The customer makes household goods, runs its own production lines and pays for their repairs. It wants to stop people lifting parts from machine to machine, and refits about 100 stations a year. Each needs a ceiling-mounted articulated robot arm with three parallel axes: it works in one vertical plane and tilts the tool.

What they need:
- Payload 15 kg, centred 100 mm beyond the tool face. Reach 1015 mm from the first axis to the tool face.
- Swing each way from hanging straight: at least 90° at the shoulder, 110° at the elbow, 100° at the wrist. Speeds at least 130, 150 and 250°/s.
- An emergency stop puts 450 N on the tool face. A passing pallet may knock it sideways with 400 N.
- The bay is 500 mm wide, measured along the axes. Supply plugs may stand in the trough beside it.
- No more than 80 kg, because their ceiling hoist sets the limit.
- If power fails, the load stays up.

What is already there:
- Ceiling steel with four M12 bolts on 230 × 110 mm and two 10 mm dowels 230 mm apart. The 230 mm runs along the axes.
- Tools with six M6 screws on 150 × 40 mm, three to a row, and two 8 mm dowels 150 mm apart.
- Tools that use one eight-pole signal lead and two 6 mm air tubes. Nothing may hang outside the arm, where parts would catch it.
- A 400 V cabinet with drives for 2.65 kW of motors in all.

The hall is dry and is not hosed down. The lines run two shifts, so their fitters want to change any motor with the arm still on the ceiling.

They will pay if our works cost stays near 12,000 euro an arm, motors included and cabinet excluded. Processes and suppliers are open.

## Design

I start with the joints, because they set the rest. With the arm held level, the payload alone asks 15 × 9.81 × 1.115 = 164 Nm at the shoulder, 98 Nm at the elbow and 32 Nm at the wrist. With the links' own weight I estimate 300, 130 and 33 Nm, to be confirmed on the first arm. An emergency stop at three times gravity makes that about 900, 390 and 100 Nm.

I divide the reach into two links of 450 mm and 115 mm from wrist to tool face.

**Three drives in a 500 mm bay**

The simplest shoulder has its motor in line with the reducer. A 1.5 kW servo is 185 mm long. Outside a side plate whose face is 172.5 mm from the middle, it ends at 357.5 mm. The far side needs 217.5 mm with its cable cover, so the arm is 575 mm wide and the bay refuses it. I lay the motor across the base instead, 220 mm above the axis, and bring its power down by a toothed belt. The base is then 435 mm wide over both covers.

Shoulder and elbow get cycloidal reducers, rated 412 and 245 Nm, and 1029 and 612 Nm at start and stop. Their output flanges are bolted to the link above and their cases turn with the link below, which gives 80:1. The wrist gets a sealed strain wave unit of 50:1 and 51 Nm. The belts make the totals 120, 102 and 60:1. At 3000 rpm the axes turn at 150, 176 and 300°/s. At 75 % efficiency the motors give 4.8 × 120 × 0.75 = 432 Nm, 2.4 × 102 × 0.75 = 184 Nm and 1.3 × 60 × 0.75 = 58.5 Nm. I rate the axes at 400, 175 and 50 Nm.

The shoulder belt is 25 mm wide. At 900 Nm it pulls 900 / 80 / 0.75 / 0.0477 = 315 N of the 700 N it may carry. An idler on an eccentric pin tightens it, since the motor sits in a fixed pocket. The 750 W elbow motor sits inside the upper arm on a slotted plate with a jack screw.

The 400 W wrist motor is 155 mm long with its shaft, and the forearm has 138 mm between its walls. It therefore lies along the forearm on a 1:1 bevel gearbox, which hangs from a saddle under the hatch.

**Getting the leads past the joints**

An overhung elbow, with one link beside the other, would need only one cheek. But the input gear fills the centre of these reducers, so the leads would have to go round outside. Hollow-shaft reducers would solve that at a higher price. I use a fork, with the reducer on one side and a ball bearing on a hollow steel pin on the other. Seven leads pass the shoulder pin, five the elbow pin and three the wrist pin.

The reducer alone locates each link. The far bearing slides on its pin with 1 mm of float, and the pin has 0.2 mm of radial play in its seat until its flange is tightened, so no shims are needed.

Combs, and a clamp on the tool bracket, grip the leads on each side of a joint. Between them the leads lie loose over 445, 585 and 525 mm. The shoulder is the worst: 100° / 0.445 m = 225° a metre, against 360° for robot-grade cable. But the tightest bends are 3.1 diameters, and such cable commonly wants 7.5 to 10 where it moves. Its maker must approve them before release, or I must widen them.

**Links, frame and covers at a hundred a year**

The upper arm is 286 mm wide, 200 mm deep and about 662 mm long. Milled from solid it starts as a 102 kg block, which the cost aim rules out. Permanent moulds don't pay at 100 a year either. Both links are therefore cored sand castings in A356, mostly with 6 mm walls, with draft in the fork and bosses where bearings and reducers sit. In the working plane, strength doesn't set the forearm's wall. If only its two side walls carry the elbow's 430 Nm peak, over 112 mm of flat depth, the stress is 430,000 / (2 × 6 × 112² / 6) = 17 MPa. At the 5 mm holes, 42.5 mm from the middle, it is 3 × 13 = 39 MPa. A356 yields at about 80 MPa even as cast, and bears roughly 50 MPa in fatigue.

The base is four 6061 plates, 25 mm thick, screwed and dowelled round a 20 mm mounting plate. Plates need no pattern, and both cross walls are the same piece. The tool bracket is also milled from 6061, as are the motor plate, saddle and jack bars. The elbow hub, flange ring and input housings are turned from 7075. The hollow pins are turned from 42CrMo4 and ground where the bearings slide.

The belt, cable and tool covers, combs, clamps and pin liners are printed in PA12 powder, which needs no moulds. Hatches and side covers are laser-cut from 3 mm aluminium sheet, and retainers from stainless. The tool cover's blanking plate is stainless too, and only 1 mm thick. On a 1.5 mm plate its screw heads would stand 0.2 mm beyond the tool face, where a wide tool would meet them; on this one they lie 0.3 mm below it. I buy the servos, reducers, gearbox, belts, pulleys, bearings, seals and polyurethane stops.

**Building it, and mending it overhead**

The walls go on the mounting plate, and the drive plate is dowelled to them before the mounting screws are tightened. The upper arm comes with its reducer and is bolted up through the drive plate. Then follow the idle plate and pin. The forearm slides into the fork, and the elbow hub enters from outside, so the only machining inside the fork is four M4 threads for the stops. The leads come finished, and are threaded before the combs and covers are screwed down.

For service, the shoulder motor leaves through a 120 × 116 mm window behind the connector plate. The elbow motor and belt are reached through the upper arm's side covers, and the wrist drive is under the forearm's hatch. The driven pulleys at shoulder and elbow have no flanges, so their belts slide off. A 6 mm pin through reamed holes holds either link hanging straight while its belt is off.

**Against the brief**

- Reach: met, 1015 mm. Payload: the rated torques exceed my estimates; to be tested.
- Swing: met, 100, 125 and 110° each way. Speeds: met, 150, 176 and 300°/s.
- Emergency stop: the reducers at shoulder and elbow have the capacity, with 900 of 1029 Nm and 390 of 612 Nm. The wrist sees 450 × 0.215 = 97 Nm. Its drive is limited to 125 Nm, but the reducer is rated 51 Nm, so its rating for short peaks must be confirmed. The castings are to be tested.
- Side knock: 400 × 1.015 = 406 Nm at the shoulder and 226 Nm at the elbow, against main bearings rated 1660 and 784 Nm. The wrist, and the links' stiffness with their large hatches, are to be tested.
- Width: met, 435 mm. Mass: estimated at 66 kg; to be weighed.
- Ceiling and tool patterns, signal lead and air tubes: met, with every lead inside.
- Supply: met, 400 V and 1500 + 750 + 400 = 2650 W.
- Power failure: met while the belts are whole. The brakes hold 8 × 120 = 960 Nm, 326 Nm and 78 Nm at the joints, which need about 300, 130 and 33 Nm. They sit on the motors, so a broken belt lets its link fall. The arm's manual therefore demands a fence, which nobody passes until all links hang straight or are propped.
- Motors changed overhead: met by the layout at elbow and wrist. The shoulder's 100 mm motor must pass its 116 mm high window beside the leads, so that is to be tested, as is the time. A shoulder or elbow reducer still means taking the joint apart, and its life over two shifts has yet to be worked out from the line's cycle.
- Dry hall: met. The covers have no gaskets and wouldn't stand hosing.
- Cost: not costed, so the 12,000 euro stay open until quotes for castings, drives and machining are added up. Cast links, ordinary servos on belts and covers without moulds serve it.

Other weak spots remain. At full speed the payload alone brings ½ × 15 × (2.62 × 1.115)² = 64 J to the shoulder stop, and the links add to that. I estimate that the block takes 100 J, so it needs a test. But while it gives by a third, over about 0.11 rad, the motor's 900 Nm peak alone can push in 900 × 0.11 = 99 J. Before the test, the energy of links and rotor must therefore be added to both, and the block must grow, or speed and torque drop near the stop. With the elbow bent upward the arm can reach the ceiling, so the controller must be set to refuse any move that would bring forearm, tool or load up to it. The castings' thick bosses are fed through thin walls, so the casting drawings call for chills there and an X-ray check for voids. I have spaced the reducers' output bolts evenly, and the supplier's drawing must confirm that. The fence belongs to the station, so the model doesn't have it.

design.py (build123d, millimetres) builds the pieces and their assembly, and ends with product, the parts list, where each made piece names the folder of its shop programs. Its other words: bodies: what moves as one, the first standing still; joins: how the copies of a body hold; joints: a tree, each at 0 in the pose drawn; couples: gears, screws, belts and cables; cables: drawn only; order: each copy with the way it comes from, and how far; show: about six seconds of the product at work; stands: false if it is held, hung or bolted down; mounted: what a wall, door or bench holds; carries: the load of its use; yearly: how many are made in a year; spec: the ratings, loads, sizes and flows of such a product; drives: what moves each axis; tools: tool points with their payload; unit: two parts of one bought reducer or screw. Part 1 of 3:

FILE: design.py
"""Planar three-axis robot arm, 1015 reach, 15 kg payload, hung from a ceiling.

Every link is drawn about its own joint: X along the link, Y across it, Z along the axis toward the drive side.
"""

import functools
import math

from build123d import *


# Axes
LINK, TOOL_FACE = 450, 115
SHOULDER_HEIGHT = 575.5
POSE = {"shoulder": 45, "elbow": 20, "wrist": 30}
TRAVEL = {"shoulder": 100, "elbow": 125, "wrist": 110}  # each way from hanging straight
ZERO_PIN, ZERO_DEPTH, SHOULDER_ZERO, ELBOW_ZERO = 6, 8, 85, 58  # pairs of reamed holes on the idle side, which a pin passes when the arm hangs straight

# Shop standards
PITCH = {3: 0.5, 4: 0.7, 5: 0.8, 6: 1, 8: 1.25, 10: 1.5, 12: 1.75}
TAP_DRILL = {3: 2.5, 4: 3.3, 5: 4.2, 6: 5, 8: 6.8, 10: 8.5, 12: 10.2}
CLEARANCE = {3: 3.4, 4: 4.5, 5: 5.5, 6: 6.6, 8: 9, 10: 11, 12: 13.5}
COUNTERBORE = {6: (10.5, 6.5), 8: (14.5, 8.5), 10: (18, 10.5)}
DRILL_POINT, LEAD_IN, SLIP, PRESS = 140, 0.5, 0.04, 0.02  # the piece that keeps a dowel is reamed under size by PRESS
SEAM, COVER_SCALLOP, SCALLOP_LIP = 0.4, 10, 1.5
SHEET, COVER_WALL = 3, 3
DIAMOND_HEAD, DIAMOND_LAND, DIAMOND_FLANK = 8, 0.25, 30  # a diamond pin's head, its lands in diameters, and the angle of its flanks
DIAMOND_COLLAR, COLLAR_SEAT = (2, 2), (3, 2.2)  # its collar and the collar's seat: how much larger than the pin, and how thick or deep


def circle(count, diameter, start=0.0, at=(0, 0)):
    """Points on a bolt circle."""
    turns = [math.radians(start + 360 * k / count) for k in range(count)]
    return [(at[0] + diameter / 2 * math.cos(t), at[1] + diameter / 2 * math.sin(t)) for t in turns]


def grid(xs, ys):
    return [(x, y) for x in xs for y in ys]


def pair(half, middle=0):
    return middle - half, middle + half


# Base
BASE_HALF, BASE_TOP, PLATE = 105, 305, 25
BASE_INNER = 147.5
BASE_OUTER, WALL_INNER, WALL_MIDDLE = BASE_INNER + PLATE, BASE_HALF - PLATE, BASE_HALF - PLATE / 2
DRIVE_END, DRIVE_BLEND = 80, 200
WALL_FOOT, WALL_CENTRE, ARCH_TOP, ARCH_HALF, ARCH_R, ARCH_BLEND = 135, 220.5, 155, 112, 220, 70
BASE_SCREWS = grid(pair(WALL_MIDDLE), [WALL_CENTRE + 47 * k for k in (-1.5, -0.5, 0.5, 1.5)])
BASE_DOWELS = grid(pair(WALL_MIDDLE), pair(47, WALL_CENTRE))
DOWEL_HOLES, DOWEL_SLOTS, DOWEL_FLOAT, DOWEL_DEPTH = BASE_DOWELS[::2], BASE_DOWELS[1::2], 1, 12  # a side plate takes a wall's lower dowel in a hole, and its upper one in an upright slot
EYE_HOLES = grid(pair(58), [279])
WALL_THREADS = [*grid(pair(119), pair(50, WALL_CENTRE)), (0, WALL_CENTRE)]
WALL_DOWELS = grid(pair(119), [WALL_CENTRE])
WALL_POCKETS, WALL_POCKET = grid(pair(58), [WALL_CENTRE - 4]), (84, 84, 12, 16)  # width, height, corner, depth
BUFFER_AT, BUFFER_POCKET, BUFFER_POCKET_AT = (-108, 157.5, 88.5), (42, 40, 6.5), (0, -5.5)  # let into the foot of a cross wall from the inside
MOUNT_THICK, EAR_REACH, EAR_HALF, EAR_CORNER = 20, 101, 112, 9
MOUNT_SCREWS = grid((-100, 0, 100), pair(91))
MOUNT_THREADS, MOUNT_DOWELS = grid(pair(115), pair(55)), grid(pair(115), [0])
MOUNT_POCKET = (180, 124, 15, 14)
SOCKET_WINDOW, SOCKET_WINDOW_AT = (120, 116, 11), (0, 223)  # the shoulder servo goes in and out by it
CABLE_WINDOW, CABLE_WINDOW_AT, CABLE_ROW = (76, 40, 11), (0, 134), 143
GROMMET, GROMMET_SQUEEZE, GROMMET_SLIT = 8, 1, 2
SOCKET_PLATE = (146, 126, 8, 6)  # width, height, corner, thickness
SOCKET_PLATE_SCREWS = grid(pair(67), pair(46, SOCKET_WINDOW_AT[1]))
SOCKET_COLUMNS = (-38, 0, 38)  # shoulder, elbow, wrist
PLATE_SOCKETS = {"power": grid(SOCKET_COLUMNS, [258]), "encoder": grid(SOCKET_COLUMNS, [223]), "tool": [(0, 190)]}
AIR_SOCKETS, EARTH_STUD = grid(pair(24), [190]), (46, 186)
BASE_COMB_AT = 104

# Covers of the base
SHOULDER_MOTOR_AT = (0, 220)
BELT_COVER, BELT_COVER_HIGH, BELT_COVER_EDGE, BELT_COVER_LEDGE = [(0, 0, 63), (61, 108, 35), (*SHOULDER_MOTOR_AT, 63)], 45, 8, 12.5
BELT_COVER_SCREWS = [(-57.5, -12.5), (57.5, -12.5), (61, 220), (-58.5, 220)]
CABLE_COVER_TOP, CABLE_COVER_HIGH, CABLE_COVER_EDGE, CABLE_COVER_LEDGE = 302, 45, 8, 16.5
CABLE_COVER_LEAN = (3, 35)  # its sides draw in toward the square top end: by how much, over what height
CABLE_COVER_END = (76, 60)  # lowest point and corner radius
CABLE_COVER_SCREWS = grid(pair(100), (41, 230))

# Both links
WALL, EDGE, DRAFT = 6, 8, 1 / 55  # wall and draft
SEAT, CAST_FLOOR = 95, 97.5  # seats in the cheeks, milled and as cast
VENT, UPPER_VENTS, FORE_VENTS = 6.6, grid((70, 150), pair(45)), grid((150, 330), pair(35))  # in the lower faces; they also hold a casting while its hatch is milled

# Upper arm
UPPER_DEPTHS, UPPER_HALF, UPPER_SIDE, UPPER_CROWN, CHEEK_CROWN = (100, 85), 143, 12, 15, 12
FORK_HALF, FORK_APEX, FORK_SLOPE, FORK_CORNER, FORK_EDGE = 79, 320, 0.6, 16, 4
CHEEK_WALL = SEAT - FORK_HALF
SIDE_COVER, SIDE_LEDGE = [(185, 0, 65), (LINK, 0, 78)], 11
SIDE_COVER_SCREWS = [(x, side * (r - 5.5)) for x, _, r in SIDE_COVER for side in (1, -1)]
ROUND_HATCH, ROUND_HATCH_AT, ROUND_OPENING = 209, (107.5, 14), 186
ROUND_HATCH_SCREWS = circle(4, 198, 45, ROUND_HATCH_AT)
BLANKING_PLUGS, BLANKING_PLUG = grid([127], pair(58.5)), (18.5, 1.5, 16)  # head, its height, hole
DRESS_HOLES, MARK_HOLE = grid((278, 453), pair(112.5)), (266, 93)
SHOULDER_GREASE, ELBOW_GREASE, GREASE_SPOT = (0, -74), (0, -17), (14.5, 3.5)
ELBOW_MOTOR_AT = (200, 0)
BULKHEAD, BULKHEAD_WINDOW, MOTOR_SEAT = (130, 300), (88, 84, 8), [(185, 0, 53), (259, -45, 11), (296, -22, 11), (296, 22, 11), (259, 45, 11)]
MOTOR_PLATE, MOTOR_PLATE_THICK = [(148, -16, 9), (170, -35, 10), (257, -44, 10), (257, 44, 10), (170, 35, 10), (148, 16, 9)], 10
MOTOR_PLATE_SCREWS, BELT_SLOT, SLOT_WASHER = [*grid([147], pair(15)), *grid([256], pair(44))], 2.5, (6.4, 17, 3)
ELBOW_JACK = dict(x=278, screws=pair(20), y=0)
UPPER_COMB_AT, CHEEK_COMB_AT, COMB_SEAT, COMB_BOSS = (105, -14), 330, (24, 102, 9), 15
STRIKE_PAD, STRIKE_AT, STRIKE_WALL = (52, 60, 10), (117, BUFFER_AT[0] - 8), 18  # the wall is thicker where the base's buffers meet it
FORK_BUFFERS = [(side * 41, 56) for side in (1, -1)]  # across and along the axis

# Forearm
FORE_DEPTHS, FORE_HALF, FORE_CROWN, FORE_EDGE = (79.5, 67), 75, 12, 11
LONG_HATCH, LONG_HATCH_AT, LONG_OPENING = (365, 122, 37), (214.5, 0), (341, 102, 27)
LONG_HATCH_SCREWS = grid((72, 214.5, 357), pair(56))
FORE_HOLES = grid((160, 330), pair(42.5))
SADDLE_AT, SADDLE_SEAT, SADDLE_DEPTH, SADDLE_LUG = (132, 5), (86, 111.6, 7), 17, 10  # off centre, so that the hatch keeps its ledge under the fork's buffer
SADDLE, SADDLE_EAR, SADDLE_DROP, SADDLE_FLOOR = (60, 111.4, 8), 6, 21, 5
SADDLE_SEAT_AT, SADDLE_ROWS, SADDLE_HOLES, SADDLE_STRIP = (141, SADDLE_AT[1]), pair(51, SADDLE_AT[1]), pair(16), (46, 9.4, 3, 2)
SADDLE_SCREWS = grid([SADDLE_AT[0] + x for x in SADDLE_HOLES], SADDLE_ROWS)
WRIST_JACK = dict(x=173, screws=SADDLE_ROWS, y=-24)  # in line with the belt
FORE_COMB_AT = (88, -6)
FORE_STRIKE_PAD, FORE_STRIKE_AT = (54, 40, 6), (130, 66)  # the lower wall is doubled where the fork's buffer meets it

# Tool bracket
CHEEK_R, TOOL_HALF, TOOL_THICK, CHEEK_CHAMFER = 47, 35, 13, 3
TOOL_BACK = TOOL_FACE - TOOL_THICK
DRIVE_CHEEK, IDLE_CHEEK = (88, 113), (85, 100)  # inner and outer face
CHEEK_ROW, ZERO_HOLE, ZERO_BORE = 80.5, (48, 0), (17, 15)
CHEEK_THREADS = [([*circle(3, 66, 60), *grid([70], pair(25))], 5, 12), (grid([CHEEK_ROW], pair(12)), 4, 10), (grid([CHEEK_ROW], pair(20)), 3, 8)]  # for the user's fittings: places, thread, depth
DRIVE_CHEEK_SCREWS, DRIVE_CHEEK_DOWELS = grid((-106.5, -94.5), (-27.5, 0, 27.5)), grid([-100.5], pair(11))
IDLE_CHEEK_SCREWS, IDLE_CHEEK_DOWELS = grid([92.5], (-27.5, -14, 14, 27.5)), [(92.5, 0)]
TOOL_THREADS, TOOL_DOWELS = grid((-75, 0, 75), pair(20)), grid(pair(75), [0])
TOOL_BUFFERS = [(-37, 25), (37, -25)]
TOOL_COVER_HIGH, TOOL_COVER_EDGE, TOOL_COVER_LEDGE, TOOL_COVER_NOSE = 33, 7, 18, 2
TOOL_COVER_SCREWS = [*grid([22], pair(40.5)), *grid([82], pair(33.5))]
BLANK, BLANK_AT, BLANK_RECESS, BLANK_RIM, BLANK_SCREWS = (22, 60, 4, 1), 114.5, 3.5, 1, pair(26)
BLANK_OPENING, TOOL_LANES = (20, 43, 4), (-16, 0, 16)  # air, signals, air
TOOL_LANE_HIGH = BLANK_AT - IDLE_CHEEK[1]
BRACKET_HALF, BRACKET_START, BRACKET_FOOT, BRACKET_WALL, BRACKET_HIGH = 23, 70, 4, (90, 98), 26  # the tool's sockets end just under the blanking plate
BRACKET_SCREWS, CLAMP_AT, CLAMP_HOLES, CLAMP_SUNK = grid([76], pair(12)), 62, pair(8), 7
CLAMP_SCREWS = grid([CLAMP_AT], CLAMP_HOLES)

# Shoulder and elbow have cycloidal units of the frames RV-42N and RV-25N; their output bolts are drawn evenly spaced
# The wrist has a sealed strain wave unit of size 25. Recess, boss (thickness, thread) and floor are those of the link that holds the unit
REGISTER, CASE_LIP, CARRIER, CENTRE_SEAT, CASE_GROOVE = 3, 6, 7.5, (32, 8), 11
SHOULDER_GEAR = dict(face=BASE_INNER + REGISTER, front=26, flange=(159, 16), length=58, hub=24, pilot=136, output=118, hole=26.5, pinion=24,
                     screws=circle(16, 148, 11.25), m=6, bolts=circle(9, 96, 90), bolt=10, dowel=(0, -48, 8), recess=190, boss=(18.5, 21), floor=69)
ELBOW_GEAR = dict(face=77, front=20, flange=(133, 18), length=54.5, hub=24, pilot=113, output=94, hole=22, pinion=20,
                  screws=circle(16, 123, 11.25), m=5, bolts=circle(9, 78, 90), bolt=8, dowel=(0, -39, 6), recess=136, boss=(19, 14), floor=9)
WRIST_GEAR = dict(face=90, front=24, flange=(107, 10), length=54, hub=20, ring=84, pilot=80, output=62, cup=60, jacks=circle(10, 2 * ZERO_HOLE[0], 5),
                  screws=circle(10, 96, 23), m=5, bolts=circle(8, 42), bolt=8, dowel=(24, 10, 5), recess=112, boss=(16, 18.5), floor=21)
WRIST_ZERO, ZERO_TIP = WRIST_GEAR["jacks"][0], 4  # with the wrist at 5 degrees, a stepped pin passes the cheek and a jacking hole of the reducer into the forearm
RING_SEAT, RING_FLANGE, RING_COLLAR, RING_THREAD = 114, (186, 16), (160, 145.5), 15.5
RING_SCREWS, RING_JACKS = circle(20, 174, 9), circle(4, 174, 36)
CORE_STOCK = 3

# The input gears of shoulder and elbow run in a bearing at each end: in a housing under the pulley, and in the floor of the grease cup. From the retainer inward
# The bearing under the pulley lies outside the lip seal, so it is sealed and has its own grease; the one in the cup is open to the reducer's grease
INPUT_BEARING, INPUT_SEAL, TAIL_BEARING, TAIL_BOSS, TAIL_RELIEF = (17, 35, 10), (20, 30, 7), (12, 28, 8), (42, 14), (22, 1.5)
SPIGOT, HOUSING_FLANGE, HOUSING_HIGH, CARTRIDGE = 44, (60, 5), PLATE - REGISTER, 29
INPUT_SCREWS, INPUT_RETAINER, RETAINER_THICK = circle(4, 52, 45), (60, 31), 2
SHAFT_END, SHAFT_REACH, SHAFT_KEY, PINION_WIDE, END_GAP = 14, 33.5, 23, 10, 0.5
KEYS = {14: (5, 3), 19: (6, 3.5)}  # DIN 6885: width and depth of the seat in the shaft
HUB_FLANGE, HUB_BODY, HUB_SCREWS, HUB_DOWEL = (128, 8), 100, circle(10, 114), (0, 57, 6)
HUB_FACE, ELBOW_INPUT = SEAT + HUB_FLANGE[1], ELBOW_GEAR["face"] + HOUSING_HIGH

# Hollow pins of the idle side. The reducer alone locates a link: a bearing slides on its pin, FLOAT off the shoulder, and centres it within PIN_PLAY before the flange is screwed tight
BIG_PIN = dict(bearing=(50, 80, 16), flange=(90, 8), pilot=56, reach=22, bore=42, screws=circle(6, 74, 30), jacks=circle(2, 74), m=6, shoulder=73, retainer=(103, circle(4, 92, 45)))
WRIST_PIN = dict(bearing=(40, 62, 12), flange=(66, 6), pilot=45, reach=27, bore=32, screws=circle(6, 55, 30), jacks=circle(2, 55), m=4, shoulder=56, retainer=(84, circle(4, 73, 45)))
RETAINER_RECESS, FLOAT, PIN_PLAY, BALL_RIDGE, SHOULDER_PIN_SEAT = 3, 1, 0.4, 6, 163
BUSH_WALL, BUSH_PLAY, BUSH_FLANGE, BUSH_BARB, BUSH_SLITS = 3, 0.2, (4, 2), (0.5, 3), (8, 1.2, 32)  # slits: count, width, length

# Servos: flange, body length, pilot, screw circle, screw, shaft and its length
SHOULDER_SERVO = dict(square=100, length=185, pilot=95, pcd=115, m=8, shaft=19, reach=40)
ELBOW_SERVO = dict(square=80, length=140, pilot=70, pcd=90, m=6, shaft=19, reach=35)
WRIST_SERVO = dict(square=60, length=125, pilot=50, pcd=70, m=5, shaft=14, reach=30)
SERVO_FLANGE, SERVO_PILOT, SERVO_COLLAR, MOTOR_POCKET, MOTOR_END_GAP = 10, 3, 5, 8, 1
BEVEL_BOX, BEVEL_ADAPTER, BEVEL_AT, BEVEL_SCREWS = 60, 22, 18, 18

# 5MGT belt stages
# At the peak torques they pull 315, 160 and 175 N; a belt 25 wide may pull 700 N, and one 15 wide 420 N
# The pulleys stand for the stock lengths 700, 750 and 750. The idler's eccentric gives 1.4 of slack and 1.9 of take-up, and a motor's slots about 5 of each
BELT_PITCH, PITCH_LINE, TOOTH, BELT_BACK = 5, 0.57, 2, 1.8
SHOULDER_STAGE = dict(teeth=(40, 60), flanged=(True, False), wide=25, inner=180.5)
ELBOW_STAGE = dict(teeth=(44, 56), flanged=(True, False), wide=15, inner=113)
WRIST_STAGE = dict(teeth=(20, 24), flanged=(True, True), wide=15, inner=14)
PULLEY_RIM, JACK_BAR, JACK_END, JACK_GAP = 2.5, (10, 8), 4.7, 4
IDLER_AT, IDLER_TEETH, IDLER_FOOT, IDLER_COLLAR, IDLER_THROW, IDLER_FLATS = (48, 108), 30, (26, 12), 21, 3, 22

# Harness
POWER_D, ENCODER_D, TOOL_D, BEND = 10, 7, 6, 3.1  # the least bend radius, in diameters
COMB, COMB_SCREWS, COMB_SQUEEZE, GUIDE_WAY = (90, 12, 16), pair(39), 0.6, (66, 12, 4)  # combs grip the leads on each link; in the cheek they lie loose under a bridge
GROOVES = [(-28.5, POWER_D), (-17.5, ENCODER_D), (-8.5, TOOL_D), (0, TOOL_D), (8.5, TOOL_D), (17.5, ENCODER_D), (28.5, POWER_D)]
SOCKETS = {"power": dict(body=30, back=22, thread=25, pitch=1.5, long=22, nut=30), "encoder": dict(body=22, back=18, thread=17, pitch=1, long=18, nut=22),
           "tool": dict(body=19, back=12, thread=16, pitch=1.5, long=21, nut=19)}  # each goes in from behind with its lead, and has a nut outside
CODINGS = {"Shoulder": 0, "Elbow": 80, "Wrist": 120}  # where a socket's key stands, so that no plug fits another axis
UNION, MINI_FITTING = (15, 14, 12, 1, 10), (10, 13, 5, 0.8, 3.5)  # body, its height, thread, pitch, thread's length
PLUGS = {"power": (21, 42, 16, 13), "signal": (15, 36, 12, -14)}  # body, length, thread, place on the servo's back
PLUG_THREAD, PANEL_NUT, PANEL_PLAY = 8, 3, 0.3

# End stops of 95 Shore A polyurethane
# A block is met a degree past the range; squeezed by a third, before metal meets, it takes about 100 J at the shoulder and 45 J at the elbow
SHOULDER_BUFFER = dict(size=(38, 26, 5), high=40, foot=10, screws=[(0, 0)], m=5)
ELBOW_BUFFER = dict(size=(16, 48, 3), high=24, foot=7, screws=grid([0], pair(14)), m=4)
BUFFER = (16, 12, 6)  # of the wrist: diameter, height, length of its M5 stud


def on(z, points=((0, 0),), side=1):
    """Places on the plane z that look toward the drive side (1) or the idle side (-1)."""
    return [Pos(x, y, z) * Rot(0 if side > 0 else 180, 0, 0) for x, y in points]


def tangents(circles):
    """For circles (x, y, r) listed anticlockwise, the straight from each to the next; a negative r is wrapped from outside."""
    straights = []
    for (x0, y0, r0), (x1, y1, r1) in zip(circles, [*circles[1:], circles[0]]):
        a = math.atan2(y1 - y0, x1 - x0) - math.acos((r0 - r1) / math.hypot(x1 - x0, y1 - y0))
        straights.append(((x0 + r0 * math.cos(a), y0 + r0 * math.sin(a)), (x1 + r1 * math.cos(a), y1 + r1 * math.sin(a)), a))
    return straights


def wrapped(circles, grow=0.0):
    """The outline of a string round the circles."""
    circles = [(x, y, r + grow) for x, y, r in circles]
    straights = tangents(circles)
    with BuildSketch() as sketch:
        with BuildLine():
            for (x, y, r), before, after in zip(circles, [straights[-1], *straights], straights):
                Line(*after[:2])
                if r:
                    sweep = (after[2] - before[2]) % math.tau - (math.tau if r < 0 else 0)
                    ThreePointArc(before[1], (x + r * math.cos(before[2] + sweep / 2), y + r * math.sin(before[2] + sweep / 2)), after[0])
        make_face()
    return sketch.sketch


def rounded(size, at=(0, 0), grow=0.0):
    """A rectangle (width, height, corner radius)."""
    with BuildSketch() as sketch:
        with Locations(at):
            RectangleRounded(size[0] + 2 * grow, size[1] + 2 * grow, size[2] + grow)
    return sketch.sketch


def disc(diameter, at=(0, 0)):
    with BuildSketch() as sketch:
        with Locations(at):
            Circle(diameter / 2)
    return sketch.sketch


def slab(sketch, z0, z1, mode=Mode.ADD, frame=Location()):
    """Extrudes a sketch from z0 to z1."""
    return extrude(frame * Pos(0, 0, min(z0, z1)) * sketch, abs(z1 - z0), dir=Plane(frame).z_dir, mode=mode)


def pocket(sketch, z0, z1, frame=Location()):
    return slab(sketch, z0, z1, Mode.SUBTRACT, frame)


def turned(*profile):
    """A solid of revolution about Z from (diameter, z) corners; a third number rounds that corner."""
    with BuildPart() as part:
        with BuildSketch(Plane.XZ) as section:
            corners = [(p[0] / 2, p[1]) for p in profile]
            area = sum(a[0] * b[1] - b[0] * a[1] for a, b in zip(corners, [*corners[1:], corners[0]]))
            Polygon(*(corners if area > 0 else corners[::-1]), align=None)
            for p in profile:
                if len(p) > 2:
                    fillet(section.vertices().sort_by_distance((p[0] / 2, p[1], 0))[0], p[2])
        revolve(axis=Axis.Z)
    return part.part


def ring(bore, outside, z0, z1):
    return turned((bore, z0), (outside, z0), (outside, z1), (bore, z1))


def point(diameter):
    return diameter / 2 / math.tan(math.radians(DRILL_POINT / 2))


def drill_depth(m, depth):
    """A blind thread is drilled three pitches deeper."""
    return depth + 3 * PITCH[m]


def cut(places, *profile):
    """A round hole at each place, from its section below the face."""
    bit = turned((0, 0.2), (profile[0][0], 0.2), *profile[profile[0][0] == profile[1][0]:])
    with Locations(*places):
        add(bit, mode=Mode.SUBTRACT)


def bored(places, diameter, depth, lead=0.0):
    """A plain hole with a flat floor, or through."""
    mouth = [(diameter + 2 * lead, 0), (diameter, -lead)] if lead else [(diameter, 0)]
    cut(places, *mouth, (diameter, -depth), (0, -depth))


def drilled(places, diameter, depth):
    cut(places, (diameter, 0), (diameter, -depth), (0, -depth - point(diameter)))


def tapped(places, m, depth):
    core, floor = TAP_DRILL[m], drill_depth(m, depth)
    cut(places, (m, 0), (m, -depth), (core, -depth), (core, -floor), (0, -floor - point(core)))


def reamed(places, diameter, depth):
    """A blind dowel hole, H7, with the drill's room below it."""
    core, floor = round(diameter - 0.2, 1), depth + 1
    cut(places, (diameter, 0), (diameter, -depth), (core, -depth), (core, -floor), (0, -floor - point(core)))


def counterbored(places, m, depth):
    (head, sunk), hole = COUNTERBORE[m], CLEARANCE[m]
    cut(places, (head, 0), (head, -sunk), (hole, -sunk), (hole, -depth), (0, -depth))


def collar_seat(d):
    """Diameter and depth of the counterbore that takes the collar of a diamond pin."""
    return d + COLLAR_SEAT[0], COLLAR_SEAT[1]


def edges_at(part, z):
    return [e for e in part.edges() if abs(e.center().Z - z) < 1e-3 and e.bounding_box().size.Z < 1e-3]


# ---------------------------------------------------------------- base


def drive_plate_outline():
    rise = math.sqrt((DRIVE_BLEND - DRIVE_END) ** 2 - (DRIVE_BLEND - BASE_HALF) ** 2)
    x, y = (v * DRIVE_END / (DRIVE_BLEND - DRIVE_END) for v in (DRIVE_BLEND - BASE_HALF, -rise))
    with BuildSketch() as sketch:
        with BuildLine():
            Polyline((BASE_HALF, rise), (BASE_HALF, BASE_TOP), (-BASE_HALF, BASE_TOP), (-BASE_HALF, rise))
            RadiusArc((-BASE_HALF, rise), (-x, y), -DRIVE_BLEND)
            ThreePointArc((-x, y), (0, -DRIVE_END), (x, y))
            RadiusArc((x, y), (BASE_HALF, rise), -DRIVE_BLEND)
        make_face()
    return sketch.sketch


def idle_plate_outline():
    return wrapped([(0, 0, BASE_HALF), (BASE_HALF, BASE_TOP, 0), (-BASE_HALF, BASE_TOP, 0)])


def servo_screws(servo, at=(0, 0)):
    return circle(4, servo["pcd"], 45, at)


MOTOR_POCKET_SIZE = (SHOULDER_SERVO["square"] + 2, SHOULDER_SERVO["square"] + 2, 9)
SHOULDER_MOTOR_FACE, PILOT_DEPTH, SHAFT_WAY = BASE_INNER + MOTOR_POCKET, SERVO_PILOT + 1, 44
IDLER_SCREW = (IDLER_AT[0], IDLER_AT[1] + IDLER_THROW)
BASE_COMB_SCREWS = grid(COMB_SCREWS, [BASE_COMB_AT])


def dowel_slot(at):
    with BuildSketch() as sketch:
        with Locations(at):
            SlotCenterToCenter(2 * DOWEL_FLOAT, 8 + SLIP, rotation=90)
    return sketch.sketch


def dowel_seats(side):
    """In the inner face of the drive plate (1) or the idle plate (-1)."""
    reamed(on(side * BASE_INNER, DOWEL_HOLES, -side), 8, DOWEL_DEPTH)
    for at in DOWEL_SLOTS:
        pocket(dowel_slot(at), side * BASE_INNER, side * (BASE_INNER + DOWEL_DEPTH))


def make_drive_plate():
    with BuildPart() as plate:
        slab(drive_plate_outline(), BASE_INNER, BASE_OUTER)
        counterbored(on(BASE_OUTER, BASE_SCREWS), 10, PLATE)
        dowel_seats(1)
        tapped(on(BASE_OUTER, EYE_HOLES), 8, 16)
        # Reducer output and input housing
        housing_seat = BASE_OUTER - HOUSING_FLANGE[1]
        bored(on(BASE_INNER, side=-1), SHOULDER_GEAR["output"], REGISTER, LEAD_IN)
        counterbored(on(BASE_OUTER, SHOULDER_GEAR["bolts"]), SHOULDER_GEAR["bolt"], PLATE)
        bored(on(BASE_OUTER, [SHOULDER_GEAR["dowel"][:2]]), SHOULDER_GEAR["dowel"][2] - PRESS, PLATE)
        bored(on(SHOULDER_GEAR["face"], [SHOULDER_GEAR["dowel"][:2]], -1), *collar_seat(SHOULDER_GEAR["dowel"][2]))
        bored(on(BASE_OUTER), HOUSING_FLANGE[0] + 1, HOUSING_FLANGE[1])
        bored(on(housing_seat), SPIGOT, PLATE, LEAD_IN)
        tapped(on(housing_seat, INPUT_SCREWS), 4, 11)
        # Motor face and idler
        pocket(rounded(MOTOR_POCKET_SIZE, SHOULDER_MOTOR_AT), BASE_INNER, SHOULDER_MOTOR_FACE)
        bored(on(SHOULDER_MOTOR_FACE, [SHOULDER_MOTOR_AT], -1), SHOULDER_SERVO["pilot"], PILOT_DEPTH, LEAD_IN)
        bored(on(BASE_OUTER, [SHOULDER_MOTOR_AT]), SHAFT_WAY, PLATE)
        bored(on(BASE_OUTER, servo_screws(SHOULDER_SERVO, SHOULDER_MOTOR_AT)), SHOULDER_SERVO["m"], PLATE)
        tapped(on(BASE_OUTER, [IDLER_SCREW]), 6, 18)
        tapped(on(BASE_OUTER, BELT_COVER_SCREWS), 4, 10)
    return plate.part


def make_idle_plate():
    with BuildPart() as plate:
        slab(idle_plate_outline(), -BASE_OUTER, -BASE_INNER)
        counterbored(on(-BASE_OUTER, BASE_SCREWS, -1), 10, PLATE)
        dowel_seats(-1)
        # Seat of the hollow pin
        bored(on(-BASE_OUTER, side=-1), BIG_PIN["flange"][0] + 2, BASE_OUTER - SHOULDER_PIN_SEAT)
        bored(on(-SHOULDER_PIN_SEAT, side=-1), BIG_PIN["pilot"], PLATE, LEAD_IN)
        bored(on(-SHOULDER_PIN_SEAT, BIG_PIN["screws"], -1), BIG_PIN["m"], PLATE)
        bored(on(-BASE_OUTER, [(0, -SHOULDER_ZERO)], -1), ZERO_PIN, PLATE)
        # Ways of the harness
        pocket(rounded(SOCKET_WINDOW, SOCKET_WINDOW_AT), -BASE_OUTER, -BASE_INNER)
        pocket(rounded(CABLE_WINDOW, CABLE_WINDOW_AT), -BASE_OUTER, -BASE_INNER)
        tapped(on(-BASE_OUTER, SOCKET_PLATE_SCREWS, -1), 5, 12)
        tapped(on(-BASE_OUTER, [*CABLE_COVER_SCREWS, *BASE_COMB_SCREWS], -1), 4, 11)
    return plate.part


def wall_outline():
    blend = WALL_FOOT + ARCH_BLEND
    return wrapped([(-BASE_INNER, WALL_FOOT, 0), (-ARCH_HALF, blend, ARCH_BLEND), (0, ARCH_TOP - ARCH_R, -ARCH_R), (ARCH_HALF, blend, ARCH_BLEND),
                    (BASE_INNER, WALL_FOOT, 0), (BASE_INNER, BASE_TOP, 0), (-BASE_INNER, BASE_TOP, 0)])


def wall_end(points, side):
    """Places on an end of the cross wall, at the heights of the points."""
    return [Pos(side * BASE_INNER, y, WALL_MIDDLE) * Rot(0, side * 90, 0) for x, y in points if x > 0]


WALL_TOP = Pos(0, BASE_TOP, 0) * Rot(-90, 0, 0)  # looks up; its y runs toward the middle of the base
WALL_TOP_SCREWS = [(x, y) for x, y in MOUNT_SCREWS if y < 0]
WALL_BUFFER_PLACE, BUFFER_POCKET_DEEP = Pos(*BUFFER_AT) * Rot(90, 0, 0), BUFFER_AT[1] - WALL_FOOT  # looks down


def mounting_plate_outline(play=0.0):
    x, y, r = BASE_INNER - 0.1 + play, WALL_INNER - 0.2 + play, EAR_CORNER
    quarter = [(x, y, 0), (EAR_HALF + r, y - play + r, play - r), (EAR_HALF - r, EAR_REACH - r, r + play)]
    half = [*quarter, *((-a, b, c) for a, b, c in quarter[::-1])]
    return wrapped([*half, *((-a, -b, c) for a, b, c in half)])


def make_cross_wall():
    """X along the axes, Y up, Z outward."""
    with BuildPart() as wall:
        slab(wall_outline(), WALL_INNER, BASE_HALF)
        bored(on(BASE_HALF, WALL_THREADS), 12, PLATE, LEAD_IN)
        bored(on(BASE_HALF, WALL_DOWELS), 10, PLATE, LEAD_IN)
        for at in WALL_POCKETS:
            pocket(rounded(WALL_POCKET, at), WALL_INNER, WALL_INNER + WALL_POCKET[3])
        pocket(mounting_plate_outline(0.05), -MOUNT_THICK, 0, WALL_TOP)
        tapped([WALL_TOP * place for place in on(-MOUNT_THICK, WALL_TOP_SCREWS)], 8, 16)
        for side in (1, -1):
            tapped(wall_end(BASE_SCREWS, side), 10, 18)
            reamed(wall_end(BASE_DOWELS, side), 8 - PRESS, 10)
        pocket(rounded(BUFFER_POCKET, BUFFER_POCKET_AT), 0, BUFFER_POCKET_DEEP + 1, WALL_BUFFER_PLACE)
        tapped([WALL_BUFFER_PLACE], SHOULDER_BUFFER["m"], 11.5)
    return wall.part


def make_mounting_plate():
    """X along the axes; z = 0 is the face on the ceiling."""
    with BuildPart() as plate:
        slab(mounting_plate_outline(), -MOUNT_THICK, 0)
        counterbored(on(0, MOUNT_SCREWS), 8, MOUNT_THICK)
        bored(on(0, MOUNT_THREADS), 12, MOUNT_THICK, LEAD_IN)
        bored(on(0, MOUNT_DOWELS), 10, MOUNT_THICK, LEAD_IN)
        pocket(rounded(MOUNT_POCKET), -MOUNT_THICK, MOUNT_POCKET[3] - MOUNT_THICK)
    return plate.part


def scallops(plan, screws, grow=0):
    """A U round each screw of a cover, open toward the nearest edge of its plan."""
    with BuildSketch() as sketch:
        for at in map(Vector, screws):
            outward = (plan.wire().closest_points(at)[0] - at).normalized()
            SlotCenterPoint(at + outward * COVER_SCALLOP, at, COVER_SCALLOP + 2 * grow)
    return sketch.sketch


def cover_shell(outline, high, edge, screws, ledge, square_end=None):
    """A cover open toward -Z, with screws in scallops of its edge; outline(grow) gives its plan, and square_end is the axis toward an end that isn't rounded."""
    with BuildPart() as room:
        slab(outline(-COVER_WALL), -1, high - COVER_WALL)
        fillet(edges_at(room, high - COVER_WALL), edge - COVER_WALL + 0.5)
        pocket(scallops(outline(0), screws, COVER_WALL), -1, high)
    with BuildPart() as cover:
        slab(outline(0), 0, high)
        rim = ShapeList(edges_at(cover, high))
        fillet(rim.sort_by(square_end)[:-1] if square_end else rim, edge)
        pocket(scallops(outline(0), screws), ledge, high + 1)
        fillet([e for e in cover.edges(Select.NEW) if e.center().Z > ledge + 1], SCALLOP_LIP)
        add(room.part, mode=Mode.SUBTRACT)
        bored(on(ledge, screws), CLEARANCE[4], ledge)
    return cover.part


def make_belt_cover():
    return cover_shell(lambda grow: wrapped(BELT_COVER, grow), BELT_COVER_HIGH, BELT_COVER_EDGE, BELT_COVER_SCREWS, BELT_COVER_LEDGE)


def make_cable_cover():
    (low, r), (lean, rise), x, well = CABLE_COVER_END, CABLE_COVER_LEAN, BASE_HALF - 0.5, SOCKET_PLATE[3] + 0.5

    def outline(grow):
        side = [(x - r, r - low, r + grow), (x + grow, CABLE_COVER_TOP - rise, 0), (x - lean + grow, CABLE_COVER_TOP + grow, 0)]
        return wrapped([*side, *((-a, b, c) for a, b, c in side[::-1])])

    with BuildPart() as cover:
        add(cover_shell(outline, CABLE_COVER_HIGH, CABLE_COVER_EDGE, CABLE_COVER_SCREWS, CABLE_COVER_LEDGE, Axis.Y))
        # Well round the sockets
        slab(rounded(SOCKET_WINDOW, SOCKET_WINDOW_AT, -1 + COVER_WALL), well, CABLE_COVER_HIGH - 1)
        pocket(rounded(SOCKET_WINDOW, SOCKET_WINDOW_AT, -1), 0, CABLE_COVER_HIGH)
    return cover.part


# ---------------------------------------------------------------- links


def taper(depths):
    return math.degrees(math.atan((depths[0] - depths[1]) / LINK))


def back(depths, side=1):
    """The frame of a link's upper (1) or lower (-1) face: origin over its joint, Z outward; on the upper face y runs toward the idle side."""
    return Pos(0, side * depths[0], 0) * Rot(0, 0, -side * taper(depths)) * Rot(-side * 90, 0, 0)


def nose(x, half, depths, way, z0, z1, crown, rim=0):
    """The round end of a link, crowned between its two side faces."""
    slope, k, sections = way * math.tan(math.radians(taper(depths))), 0.5523, []
    for z, more in ((z0, rim), ((z0 + z1) / 2, crown), (z1, rim)):
        with BuildSketch(Plane.XY.offset(z)) as section:
            with BuildLine():
                for side in (1, -1):
                    Bezier((x, side * half), (x + way * k * half, side * half * (1 - k * slope)), (x + way * (half + more), side * k * (half - more / 2)), (x + way * (half + more), 0))
                Line((x, half), (x, -half))
            make_face()
        sections.append(section.sketch)
    loft(sections)


def beam(depths, half, inset=0):
    """The straight, tapered length of a link."""
    a, b = (d - inset for d in depths)
    slab(wrapped([(0, -a, 0), (LINK, -b, 0), (LINK, b, 0), (0, a, 0)]), -half, half)


def fork_gap(grow=0):
    """The room between the cheeks: drafted from the parting, with a V-shaped root."""
    apex, reach = FORK_APEX - grow * math.hypot(1, FORK_SLOPE), 110
    with BuildPart() as gap:
        for y in (-reach, 0, reach):
            with BuildSketch(Plane.XZ.offset(-y)):
                with Locations((apex - FORK_SLOPE * abs(y), 0)):
                    RectangleRounded(400, 2 * (FORK_HALF + grow + DRAFT * abs(y)), FORK_CORNER + grow, align=(Align.MIN, Align.CENTER))
        loft(ruled=True)
    return gap.part


def fork_ridge():
    """Rounds the ridge of the root."""
    with BuildPart() as ridge:
        for y, behind in ((-16, 8.6), (0, 5), (16, 8.6)):
            with BuildSketch(Plane.XZ.offset(-y)):
                with Locations((FORK_APEX - behind, 0)):
                    RectangleRounded(100, 2 * (FORK_HALF - 0.3), FORK_CORNER, align=(Align.MIN, Align.CENTER))
        loft()
    return ridge.part


@functools.cache
def upper_arm_skin():
    with BuildPart() as skin:
        beam(UPPER_DEPTHS, UPPER_HALF)
        nose(0, UPPER_DEPTHS[0], UPPER_DEPTHS, -1, -UPPER_HALF, UPPER_HALF, UPPER_CROWN)
        for side in (1, -1):
            nose(LINK, UPPER_DEPTHS[1], UPPER_DEPTHS, 1, *sorted((side * (FORK_HALF - 2), side * UPPER_HALF)), CHEEK_CROWN)
        fillet(edges_at(skin, UPPER_HALF) + edges_at(skin, -UPPER_HALF), EDGE)
        add(fork_gap(), mode=Mode.SUBTRACT)
        fillet(skin.edges(Select.NEW), FORK_EDGE)
        add(fork_ridge(), mode=Mode.SUBTRACT)
    return skin.part


@functools.cache
def forearm_skin():
    with BuildPart() as skin:
        beam(FORE_DEPTHS, FORE_HALF)
        nose(0, FORE_DEPTHS[0], FORE_DEPTHS, -1, -FORE_HALF, FORE_HALF, FORE_CROWN)
        nose(LINK, FORE_DEPTHS[1], FORE_DEPTHS, 1, -FORE_HALF, FORE_HALF, FORE_CROWN)
        fillet(edges_at(skin, FORE_HALF) + edges_at(skin, -FORE_HALF), FORE_EDGE)
    return skin.part


def gear_seat(gear):
    return gear["face"] - gear["front"] - gear["flange"][1]


def gear_back(gear):
    return gear["face"] - gear["length"]


def gear_steps(gear):
    """A link's pocket down to the reducer's pilot, as (diameter, floor); the shoulder's has a second step, for the case and its screws under the flange ring."""
    if gear is SHOULDER_GEAR:
        return [(gear["recess"], RING_SEAT), (gear["flange"][0] + 2, gear_seat(gear) - gear["m"] - 1)]
    return [(gear["recess"], gear_seat(gear))]


def gear_threads(gear, x):
    return on(gear_steps(gear)[0][1], moved(RING_SCREWS if gear is SHOULDER_GEAR else gear["screws"], x))


def boss_face(gear):
    return gear_steps(gear)[0][1] - gear["boss"][0]


def moved(points, x):
    return [(x + u, v) for u, v in points]


def take(solid, frame=Location()):
    add(frame * solid, mode=Mode.SUBTRACT)


def blend(room, radius=3):
    """Fillets the root of the boss or rib that was left last."""
    fillet(room.edges(Select.NEW), radius)


def leave_gear_boss(gear, x, half, way, closed):
    """Keeps metal in a link's room: the ring that a reducer is screwed to, and the cup for its grease."""
    ring, cup, low = gear["recess"] + 2 * (WALL + 2), gear["pilot"] + 2 * WALL, boss_face(gear)
    floor, tail = gear["floor"] - WALL, gear["floor"] - TAIL_BOSS[1]
    closing = [(cup, low, 3), (cup, floor, 9), (TAIL_BOSS[0] + 12, floor, 5), (TAIL_BOSS[0], tail, 3), (0, tail)]
    take(turned((0, half), (ring, half), (ring, low, 5), *(closing if closed else [(0, low)])), Pos(x, 0, 0))
    pocket(rounded((ring, ring, 1), (x + way * (ring / 2 + 8), 0)), low, half)


def pin_boss_depth(pin):
    return RETAINER_RECESS + pin["bearing"][2] + 5


def round_pad(diameter, x, lobe=0):
    """A round boss on an axis, with a lobe for the zeroing hole."""
    return wrapped([(x, 0, diameter / 2), (x + lobe, 0, ZERO_PIN + 3)]) if lobe else disc(diameter, (x, 0))


def pin_boss(pin, x, half, lobe=0):
    top = pin_boss_depth(pin) - half
    with BuildPart() as boss:
        slab(round_pad(pin["retainer"][0] + 2 * WALL, x, lobe), -half, top)
        fillet(edges_at(boss, top), 5)
    return boss.part


def grease_places(depths, at):
    """The inlet in a link's upper face, and the drain opposite, which is the cup's lowest point when the link lies level."""
    return [back(depths, side) * Pos(at[0], side * at[1]) for side in (1, -1)]


def leave_grease_bosses(room, gear, depths, at):
    for place in grease_places(depths, at):
        pocket(disc(20), gear["pilot"] / 2 - depths[0], 0, place)
        blend(room)


def fork_buffer_places():
    slant = math.degrees(math.atan(FORK_SLOPE))
    return [Pos(FORK_APEX - FORK_SLOPE * abs(y), y, z) * Rot(0, 0, math.copysign(slant, y)) * Rot(0, 90, 0) for y, z in FORK_BUFFERS]


def fork_buffer_screws():
    return [frame * place for frame in fork_buffer_places() for place in on(0, ELBOW_BUFFER["screws"])]


COMB_PAD, COMB_HOLES, COMB_THREAD = (COMB[0] + 4, COMB[1] + 4, 6), grid(COMB_SCREWS, [0]), 10.5
CHEEK_COMB = Pos(CHEEK_COMB_AT, 0, -SEAT) * Rot(180, 0, 90)
UPPER_COMB, FORE_COMB = (back(depths, -1) * Pos(*at, -COMB_BOSS) * Rot(180, 0, turn) for depths, at, turn in ((UPPER_DEPTHS, UPPER_COMB_AT, 0), (FORE_DEPTHS, FORE_COMB_AT, 90)))


def comb_threads(frame):
    return [frame * place for place in on(0, COMB_HOLES)]


def side_window():
    return wrapped(SIDE_COVER, -SIDE_LEDGE)


@functools.cache
def upper_arm_room():
    """The cored inside of the upper arm"""
    half = UPPER_HALF - UPPER_SIDE
    with BuildPart() as room:
        beam(UPPER_DEPTHS, half, WALL)
        nose(0, UPPER_DEPTHS[0] - WALL, UPPER_DEPTHS, -1, -half, half, UPPER_CROWN - 1, 2)
        nose(LINK, UPPER_DEPTHS[1] - WALL, UPPER_DEPTHS, 1, -half, half, 5, 5)
        fillet(edges_at(room, half) + edges_at(room, -half), 4)
        take(fork_gap(WALL))
        pocket(rounded((30, 40, 4), (FORK_APEX + 4, 0)), -FORK_HALF - WALL + 1, FORK_HALF + WALL - 1)
        leave_gear_boss(SHOULDER_GEAR, 0, UPPER_HALF, -1, True)
        leave_grease_bosses(room, SHOULDER_GEAR, UPPER_DEPTHS, SHOULDER_GREASE)
        take(pin_boss(BIG_PIN, 0, UPPER_HALF))
        blend(room)
        # Bulkhead for the elbow servo, and pads for the hub, the pin, the combs and the buffers
        pocket(rounded((BULKHEAD[1] - BULKHEAD[0], 240, 1), (sum(BULKHEAD) / 2, 0)), FORK_HALF + 4, CAST_FLOOR)
        blend(room)
        slab(rounded(BULKHEAD_WINDOW, ELBOW_MOTOR_AT), FORK_HALF, CAST_FLOOR + 2)
        pocket(rounded((HUB_FLANGE[0] + 40, 240, 1), (LINK + 12, 0)), FORK_HALF, CAST_FLOOR)
        blend(room)
        pocket(round_pad(BIG_PIN["flange"][0] + 16, LINK, ELBOW_ZERO), -CAST_FLOOR, -FORK_HALF)
        pocket(rounded(COMB_PAD), -CHEEK_WALL, CAST_FLOOR - SEAT, CHEEK_COMB)
        blend(room)
        pocket(rounded(COMB_PAD), -COMB_BOSS, 0, UPPER_COMB)
        blend(room)
        for place in fork_buffer_places():
            pocket(rounded(ELBOW_BUFFER["size"], grow=1), -14, 0, place)
            blend(room)
        for side in (1, -1):
            pocket(rounded(STRIKE_PAD, STRIKE_AT), -STRIKE_WALL, 0, back(UPPER_DEPTHS, side))
            blend(room, 2.5)
        pocket(disc(ROUND_HATCH + 2 * WALL, ROUND_HATCH_AT), -UPPER_SIDE, 0, back(UPPER_DEPTHS))
    return room.part


@functools.cache
def forearm_room():
    """The cored inside of the forearm"""
    half, top = FORE_HALF - WALL, back(FORE_DEPTHS)
    with BuildPart() as room:
        beam(FORE_DEPTHS, half, WALL)
        nose(0, FORE_DEPTHS[0] - WALL, FORE_DEPTHS, -1, -half, half, FORE_CROWN - 1, 1)
        nose(LINK, FORE_DEPTHS[1] - WALL, FORE_DEPTHS, 1, -half, half, FORE_CROWN - 1, 1)
        fillet(edges_at(room, half) + edges_at(room, -half), FORE_EDGE - WALL)
        # Frame of the hatch, and bosses of both joints
        pocket(rounded((LONG_HATCH[0] + 2 * WALL, 2 * FORE_HALF + 10, 1), LONG_HATCH_AT), -UPPER_SIDE, 0, top)
        blend(room, 2)
        leave_gear_boss(ELBOW_GEAR, 0, FORE_HALF, -1, True)
        leave_grease_bosses(room, ELBOW_GEAR, FORE_DEPTHS, ELBOW_GREASE)
        leave_gear_boss(WRIST_GEAR, LINK, FORE_HALF, 1, False)
        for pin, x, lobe in ((BIG_PIN, 0, ELBOW_ZERO), (WRIST_PIN, LINK, 0)):
            take(pin_boss(pin, x, FORE_HALF, lobe))
            blend(room)
        # Lugs for the saddle, pads for the comb and the fork's buffer
        for row in SADDLE_ROWS:
            pocket(rounded((SADDLE_SEAT[0] + 2 * WALL, 40, 6), (SADDLE_SEAT_AT[0], row + math.copysign(15.5, row))), -SADDLE_DEPTH - SADDLE_LUG, 0, top)
            blend(room)
        pocket(rounded(COMB_PAD), -COMB_BOSS, 0, FORE_COMB)
        blend(room)
        pocket(rounded(FORE_STRIKE_PAD, FORE_STRIKE_AT), -2 * WALL, 0, back(FORE_DEPTHS, -1))
        blend(room, 2.5)
    return room.part


def grease_cup(gear, half, stock=CORE_STOCK):
    """The cored pocket of a reducer, with stock on its steps and its pilot."""
    steps = gear_steps(gear)
    widths = [gear["recess"] - 2 * stock, *(d - 2 * CORE_STOCK for d, _ in steps[1:]), gear["pilot"] - 2 * CORE_STOCK]
    corners = [(d, z + CORE_STOCK, 3) for (_, z), *ends in zip(steps, widths, widths[1:]) for d in ends]
    return turned((0, half), (widths[0], half), *corners, (widths[-1], gear["floor"], 4), (0, gear["floor"]))


def mill_gear_seat(gear, x, half, closed):
    at, mouth, (_, outside, wide) = [(x, 0)], gear_steps(gear)[-1][1], TAIL_BEARING
    if closed:
        take(grease_cup(gear, half + 1), Pos(x, 0, 0))
        bored(on(gear["floor"], at), outside - PRESS, wide, LEAD_IN)
        bored(on(gear["floor"] - wide, at), *TAIL_RELIEF)
    for diameter, floor in gear_steps(gear):
        bored(on(half, at), diameter, half - floor)
    bored(on(mouth, at), gear["pilot"], mouth - gear_back(gear) + 1, LEAD_IN)
    tapped(gear_threads(gear, x), gear["m"], gear["boss"][1])


def mill_bearing_seat(pin, x, half):
    (_, outside, wide), (recess, screws), floor = pin["bearing"], pin["retainer"], RETAINER_RECESS - half
    bored(on(-half, [(x, 0)], -1), recess, RETAINER_RECESS)
    bored(on(floor, [(x, 0)], -1), outside, wide, LEAD_IN)
    bored(on(floor, [(x, 0)], -1), pin["shoulder"], pin_boss_depth(pin))
    tapped(on(floor, moved(screws, x), -1), 4, 10)


GREASE_THREAD, GREASE_DRILL, DRAIN_LONG = 11, 9, 8


def grease_depth(gear, depths):
    return depths[0] - gear["pilot"] / 2 + CORE_STOCK + 6


def drill_grease_ways(gear, depths, at):
    (spot, sunk), deep, (inlet, drain) = GREASE_SPOT, grease_depth(gear, depths), grease_places(depths, at)
    cut([inlet], (spot, 0), (spot, -sunk), (10, -sunk), (10, -sunk - GREASE_THREAD), (GREASE_DRILL, -sunk - GREASE_THREAD), (GREASE_DRILL, -deep), (0, -deep))
    cut([drain], (10, 0), (10, -GREASE_THREAD), (GREASE_DRILL, -GREASE_THREAD), (GREASE_DRILL, -deep), (0, -deep))


def vent_places(depths, points):
    return [back(depths, -1) * place for place in on(0, points)]


def jack_screws(jack):
    return grid([jack["x"]], jack["screws"])

def make_upper_arm():
    top, elbow = back(UPPER_DEPTHS), [(LINK, 0)]
    with BuildPart() as arm:
        add(upper_arm_skin())
        take(upper_arm_room())
        for side in (1, -1):
            pocket(side_window(), side * (UPPER_HALF - UPPER_SIDE - 1), side * (UPPER_HALF + 1))
            pocket(wrapped(SIDE_COVER, SEAM), side * (UPPER_HALF - SHEET), side * (UPPER_HALF + 1))
            bored(on(side * UPPER_HALF, SIDE_COVER_SCREWS, side), 4, UPPER_SIDE + 1)
        bored(on(UPPER_HALF, BLANKING_PLUGS), BLANKING_PLUG[0] + 0.1, BLANKING_PLUG[1])
        bored(on(UPPER_HALF, BLANKING_PLUGS), BLANKING_PLUG[2], UPPER_SIDE + 1)
        # Shoulder
        mill_gear_seat(SHOULDER_GEAR, 0, UPPER_HALF, True)
        mill_bearing_seat(BIG_PIN, 0, UPPER_HALF)
        drill_grease_ways(SHOULDER_GEAR, UPPER_DEPTHS, SHOULDER_GREASE)
        reamed(on(-UPPER_HALF, [(SHOULDER_ZERO, 0)], -1), ZERO_PIN, ZERO_DEPTH)
        # Drive cheek
        pocket(wrapped(MOTOR_SEAT), SEAT, CAST_FLOOR + 1)
        bored(on(SEAT, MOTOR_PLATE_SCREWS), 6, CHEEK_WALL)
        bored(on(SEAT, jack_screws(ELBOW_JACK)), 5, CHEEK_WALL)
        bored(on(CAST_FLOOR, elbow), HUB_FLANGE[0] + 2, CAST_FLOOR - SEAT)
        bored(on(SEAT, elbow), HUB_BODY, CHEEK_WALL + 1, LEAD_IN)
        bored(on(SEAT, moved([*HUB_SCREWS, HUB_DOWEL[:2]], LINK)), 6, CHEEK_WALL + 1)
        # Idle cheek
        bored(on(-CAST_FLOOR, elbow, -1), BIG_PIN["flange"][0] + 2, CAST_FLOOR - SEAT)
        bored(on(-SEAT, elbow, -1), BIG_PIN["pilot"], CHEEK_WALL + 1, LEAD_IN)
        bored(on(-SEAT, moved(BIG_PIN["screws"], LINK), -1), BIG_PIN["m"], CHEEK_WALL + 1)
        pocket(rounded(COMB_SEAT, (CHEEK_COMB_AT, 0)), -CAST_FLOOR - 1, -SEAT)
        bored(on(-CAST_FLOOR, [(LINK + ELBOW_ZERO, 0)], -1), ZERO_PIN, CAST_FLOOR - FORK_HALF + 1)
        # Combs and buffers
        tapped(comb_threads(CHEEK_COMB) + comb_threads(UPPER_COMB), 4, COMB_THREAD)
        tapped(fork_buffer_screws(), ELBOW_BUFFER["m"], COMB_THREAD)
        # Upper face
        pocket(disc(ROUND_OPENING, ROUND_HATCH_AT), -UPPER_SIDE - 1, 1, top)
        pocket(disc(ROUND_HATCH + 2 * SEAM, ROUND_HATCH_AT), -SHEET, 1, top)
        bored([top * place for place in on(0, ROUND_HATCH_SCREWS)], 4, UPPER_SIDE + 1)
        bored([top * place for place in on(0, DRESS_HOLES)], 5, WALL + 1)
        bored([top * Pos(*MARK_HOLE)], 3, WALL + 1)
        bored(vent_places(UPPER_DEPTHS, UPPER_VENTS), VENT, WALL + 1)
    return arm.part


def make_forearm():
    top = back(FORE_DEPTHS)
    with BuildPart() as arm:
        add(forearm_skin())
        take(forearm_room())
        mill_gear_seat(ELBOW_GEAR, 0, FORE_HALF, True)
        mill_gear_seat(WRIST_GEAR, LINK, FORE_HALF, False)
        mill_bearing_seat(BIG_PIN, 0, FORE_HALF)
        mill_bearing_seat(WRIST_PIN, LINK, FORE_HALF)
        drill_grease_ways(ELBOW_GEAR, FORE_DEPTHS, ELBOW_GREASE)
        reamed(on(-FORE_HALF, [(ELBOW_ZERO, 0)], -1), ZERO_PIN, ZERO_DEPTH)
        reamed(on(gear_seat(WRIST_GEAR), moved([WRIST_ZERO], LINK)), ZERO_TIP, ZERO_DEPTH)
        for side in (1, -1):
            bored(on(side * FORE_HALF, FORE_HOLES, side), 5, WALL + 1)
        pocket(rounded(LONG_OPENING, LONG_HATCH_AT), -UPPER_SIDE - 1, 1, top)
        pocket(rounded(LONG_HATCH, LONG_HATCH_AT, SEAM), -SHEET, 1, top)
        bored([top * place for place in on(0, LONG_HATCH_SCREWS)], 4, UPPER_SIDE + 1)
        # Vents, seat of the saddle and threads of the comb
        bored(vent_places(FORE_DEPTHS, FORE_VENTS), VENT, WALL + 1)
        pocket(rounded(SADDLE_SEAT, SADDLE_SEAT_AT), -SADDLE_DEPTH, 0, top)
        bored([top * place for place in on(-SADDLE_DEPTH, SADDLE_SCREWS + jack_screws(WRIST_JACK))], 5, SADDLE_LUG + 3)
        tapped(comb_threads(FORE_COMB), 4, COMB_THREAD)
    return arm.part


def flat(outline, thick, holes, diameter, opening=None):
    """A laser-cut piece."""
    with BuildPart() as piece:
        with BuildSketch():
            add(outline)
            with Locations(*holes):
                Circle(diameter / 2, mode=Mode.SUBTRACT)
            if opening:
                add(opening, mode=Mode.SUBTRACT)
        extrude(amount=thick)
    return piece.part


def make_side_cover():
    return flat(wrapped(SIDE_COVER), SHEET, SIDE_COVER_SCREWS, CLEARANCE[4])


def make_round_hatch():
    return flat(disc(ROUND_HATCH, ROUND_HATCH_AT), SHEET, ROUND_HATCH_SCREWS, CLEARANCE[4])


def make_long_hatch():
    return flat(rounded(LONG_HATCH, LONG_HATCH_AT), SHEET, LONG_HATCH_SCREWS, CLEARANCE[4])


# ---------------------------------------------------------------- tool bracket


def cheek_outline(grow=0, end=TOOL_BACK):
    """R47 about the wrist, tapering to the tool plate."""
    (start, corner, a), = tangents([(0, 0, CHEEK_R), (TOOL_BACK, -TOOL_HALF, 0)])[:1]
    r, half = CHEEK_R + grow, TOOL_HALF + grow
    x, y = r * math.cos(a), -r * math.sin(a)
    kink = x + (y - half) * abs(math.tan(a))
    tail = [(kink, half), (end, half)] if end > TOOL_BACK else [(end, y - (end - x) / abs(math.tan(a)))]
    with BuildSketch() as sketch:
        with BuildLine():
            ThreePointArc((x, y), (-r, 0), (x, -y))
            Polyline((x, -y), *((u, -v) for u, v in tail), *tail[::-1], (x, y))
        make_face()
    return sketch.sketch


def cheek_end(points):
    """Places on the end of a cheek, from points of the tool face."""
    return [Pos(TOOL_BACK, y, -x) * Rot(0, 90, 0) for x, y in points]


def make_drive_cheek():
    inner, outer = DRIVE_CHEEK
    with BuildPart() as cheek:
        slab(cheek_outline(), inner, outer)
        chamfer([e for e in edges_at(cheek, outer) if e.center().X < TOOL_BACK - 1], CHEEK_CHAMFER)
        counterbored(on(outer, WRIST_GEAR["bolts"]), 8, outer - inner)
        for points, m, depth in CHEEK_THREADS:
            tapped(on(outer, points), m, depth)
        bored(on(outer, [ZERO_HOLE]), *ZERO_BORE)
        bored(on(outer, [ZERO_HOLE]), ZERO_PIN, outer - inner)
        bored(on(inner, side=-1), WRIST_GEAR["output"], WRIST_GEAR["face"] - inner, LEAD_IN)
        reamed(on(WRIST_GEAR["face"], [WRIST_GEAR["dowel"][:2]], -1), WRIST_GEAR["dowel"][2] - PRESS, 8)
        tapped(cheek_end(DRIVE_CHEEK_SCREWS), 6, 12)
        reamed(cheek_end(DRIVE_CHEEK_DOWELS), 5 - PRESS, 8)
        bored(cheek_end(DRIVE_CHEEK_DOWELS[1:]), *collar_seat(5))
    return cheek.part


def make_idle_cheek():
    inner, outer = IDLE_CHEEK
    with BuildPart() as cheek:
        slab(cheek_outline(), -outer, -inner)
        bored(on(-outer, side=-1), WRIST_PIN["pilot"], outer - inner, LEAD_IN)
        bored(on(-outer, WRIST_PIN["screws"], -1), 4, outer - inner)
        bored(on(-outer, TOOL_COVER_SCREWS, -1), 4, outer - inner)
        tapped(on(-outer, BRACKET_SCREWS + CLAMP_SCREWS, -1), 4, COMB_THREAD)
        tapped(cheek_end(IDLE_CHEEK_SCREWS), 6, 12)
        reamed(cheek_end(IDLE_CHEEK_DOWELS), 5 - PRESS, 8)
    return cheek.part


def tool_plate_outline():
    near, far, c = -DRIVE_CHEEK[1], IDLE_CHEEK[1], CHEEK_CHAMFER
    return wrapped([(near, c - TOOL_HALF, 0), (near + c, -TOOL_HALF, 0), (far, -TOOL_HALF, 0), (far, TOOL_HALF, 0), (near + c, TOOL_HALF, 0), (near, TOOL_HALF - c, 0)])


def make_tool_plate():
    """X toward the idle side; z = 0 is the tool face."""
    with BuildPart() as plate:
        slab(tool_plate_outline(), -TOOL_THICK, 0)
        counterbored(on(0, DRIVE_CHEEK_SCREWS + IDLE_CHEEK_SCREWS), 6, TOOL_THICK)
        bored(on(0, DRIVE_CHEEK_DOWELS + IDLE_CHEEK_DOWELS), 5, TOOL_THICK)
        bored(on(0, TOOL_THREADS), 6, TOOL_THICK, LEAD_IN)
        bored(on(0, TOOL_DOWELS), 8, TOOL_THICK, LEAD_IN)
        tapped(on(-TOOL_THICK, TOOL_BUFFERS, -1), 5, 7.5)
    return plate.part


COVER_END = Pos(TOOL_FACE, 0, BLANK_AT - IDLE_CHEEK[1]) * Rot(0, 90, 0)  # in the tool cover: looks along the tool
BLANK_HOLES, INSERT = grid([0], BLANK_SCREWS), (5, 6)


def make_tool_cover():
    def outline(grow):
        return cheek_outline(grow, TOOL_BACK if grow else TOOL_FACE)

    with BuildPart() as cover:
        add(cover_shell(outline, TOOL_COVER_HIGH, TOOL_COVER_EDGE, TOOL_COVER_SCREWS, TOOL_COVER_LEDGE, Axis.X))
        fillet(cover.faces().sort_by(Axis.X)[-1].edges().filter_by_position(Axis.Z, 1, TOOL_COVER_HIGH + 1), TOOL_COVER_NOSE)
        pocket(rounded(BLANK, grow=0.5), -BLANK_RECESS, 1, COVER_END)
        fillet(cover.edges(Select.NEW), BLANK_RIM)
        pocket(rounded(BLANK_OPENING), -TOOL_THICK - 1, 0, COVER_END)
        bored([COVER_END * place for place in on(-BLANK_RECESS, BLANK_HOLES)], INSERT[0], INSERT[1] + 1.5)
    return cover.part


def make_blanking_plate():
    return flat(rounded(BLANK), BLANK[3], BLANK_HOLES, CLEARANCE[4])


def bracket_strip(start, end):
    return wrapped([(x, y, 0) for x, y in ((start, -BRACKET_HALF), (end, -BRACKET_HALF), (end, BRACKET_HALF), (start, BRACKET_HALF))])
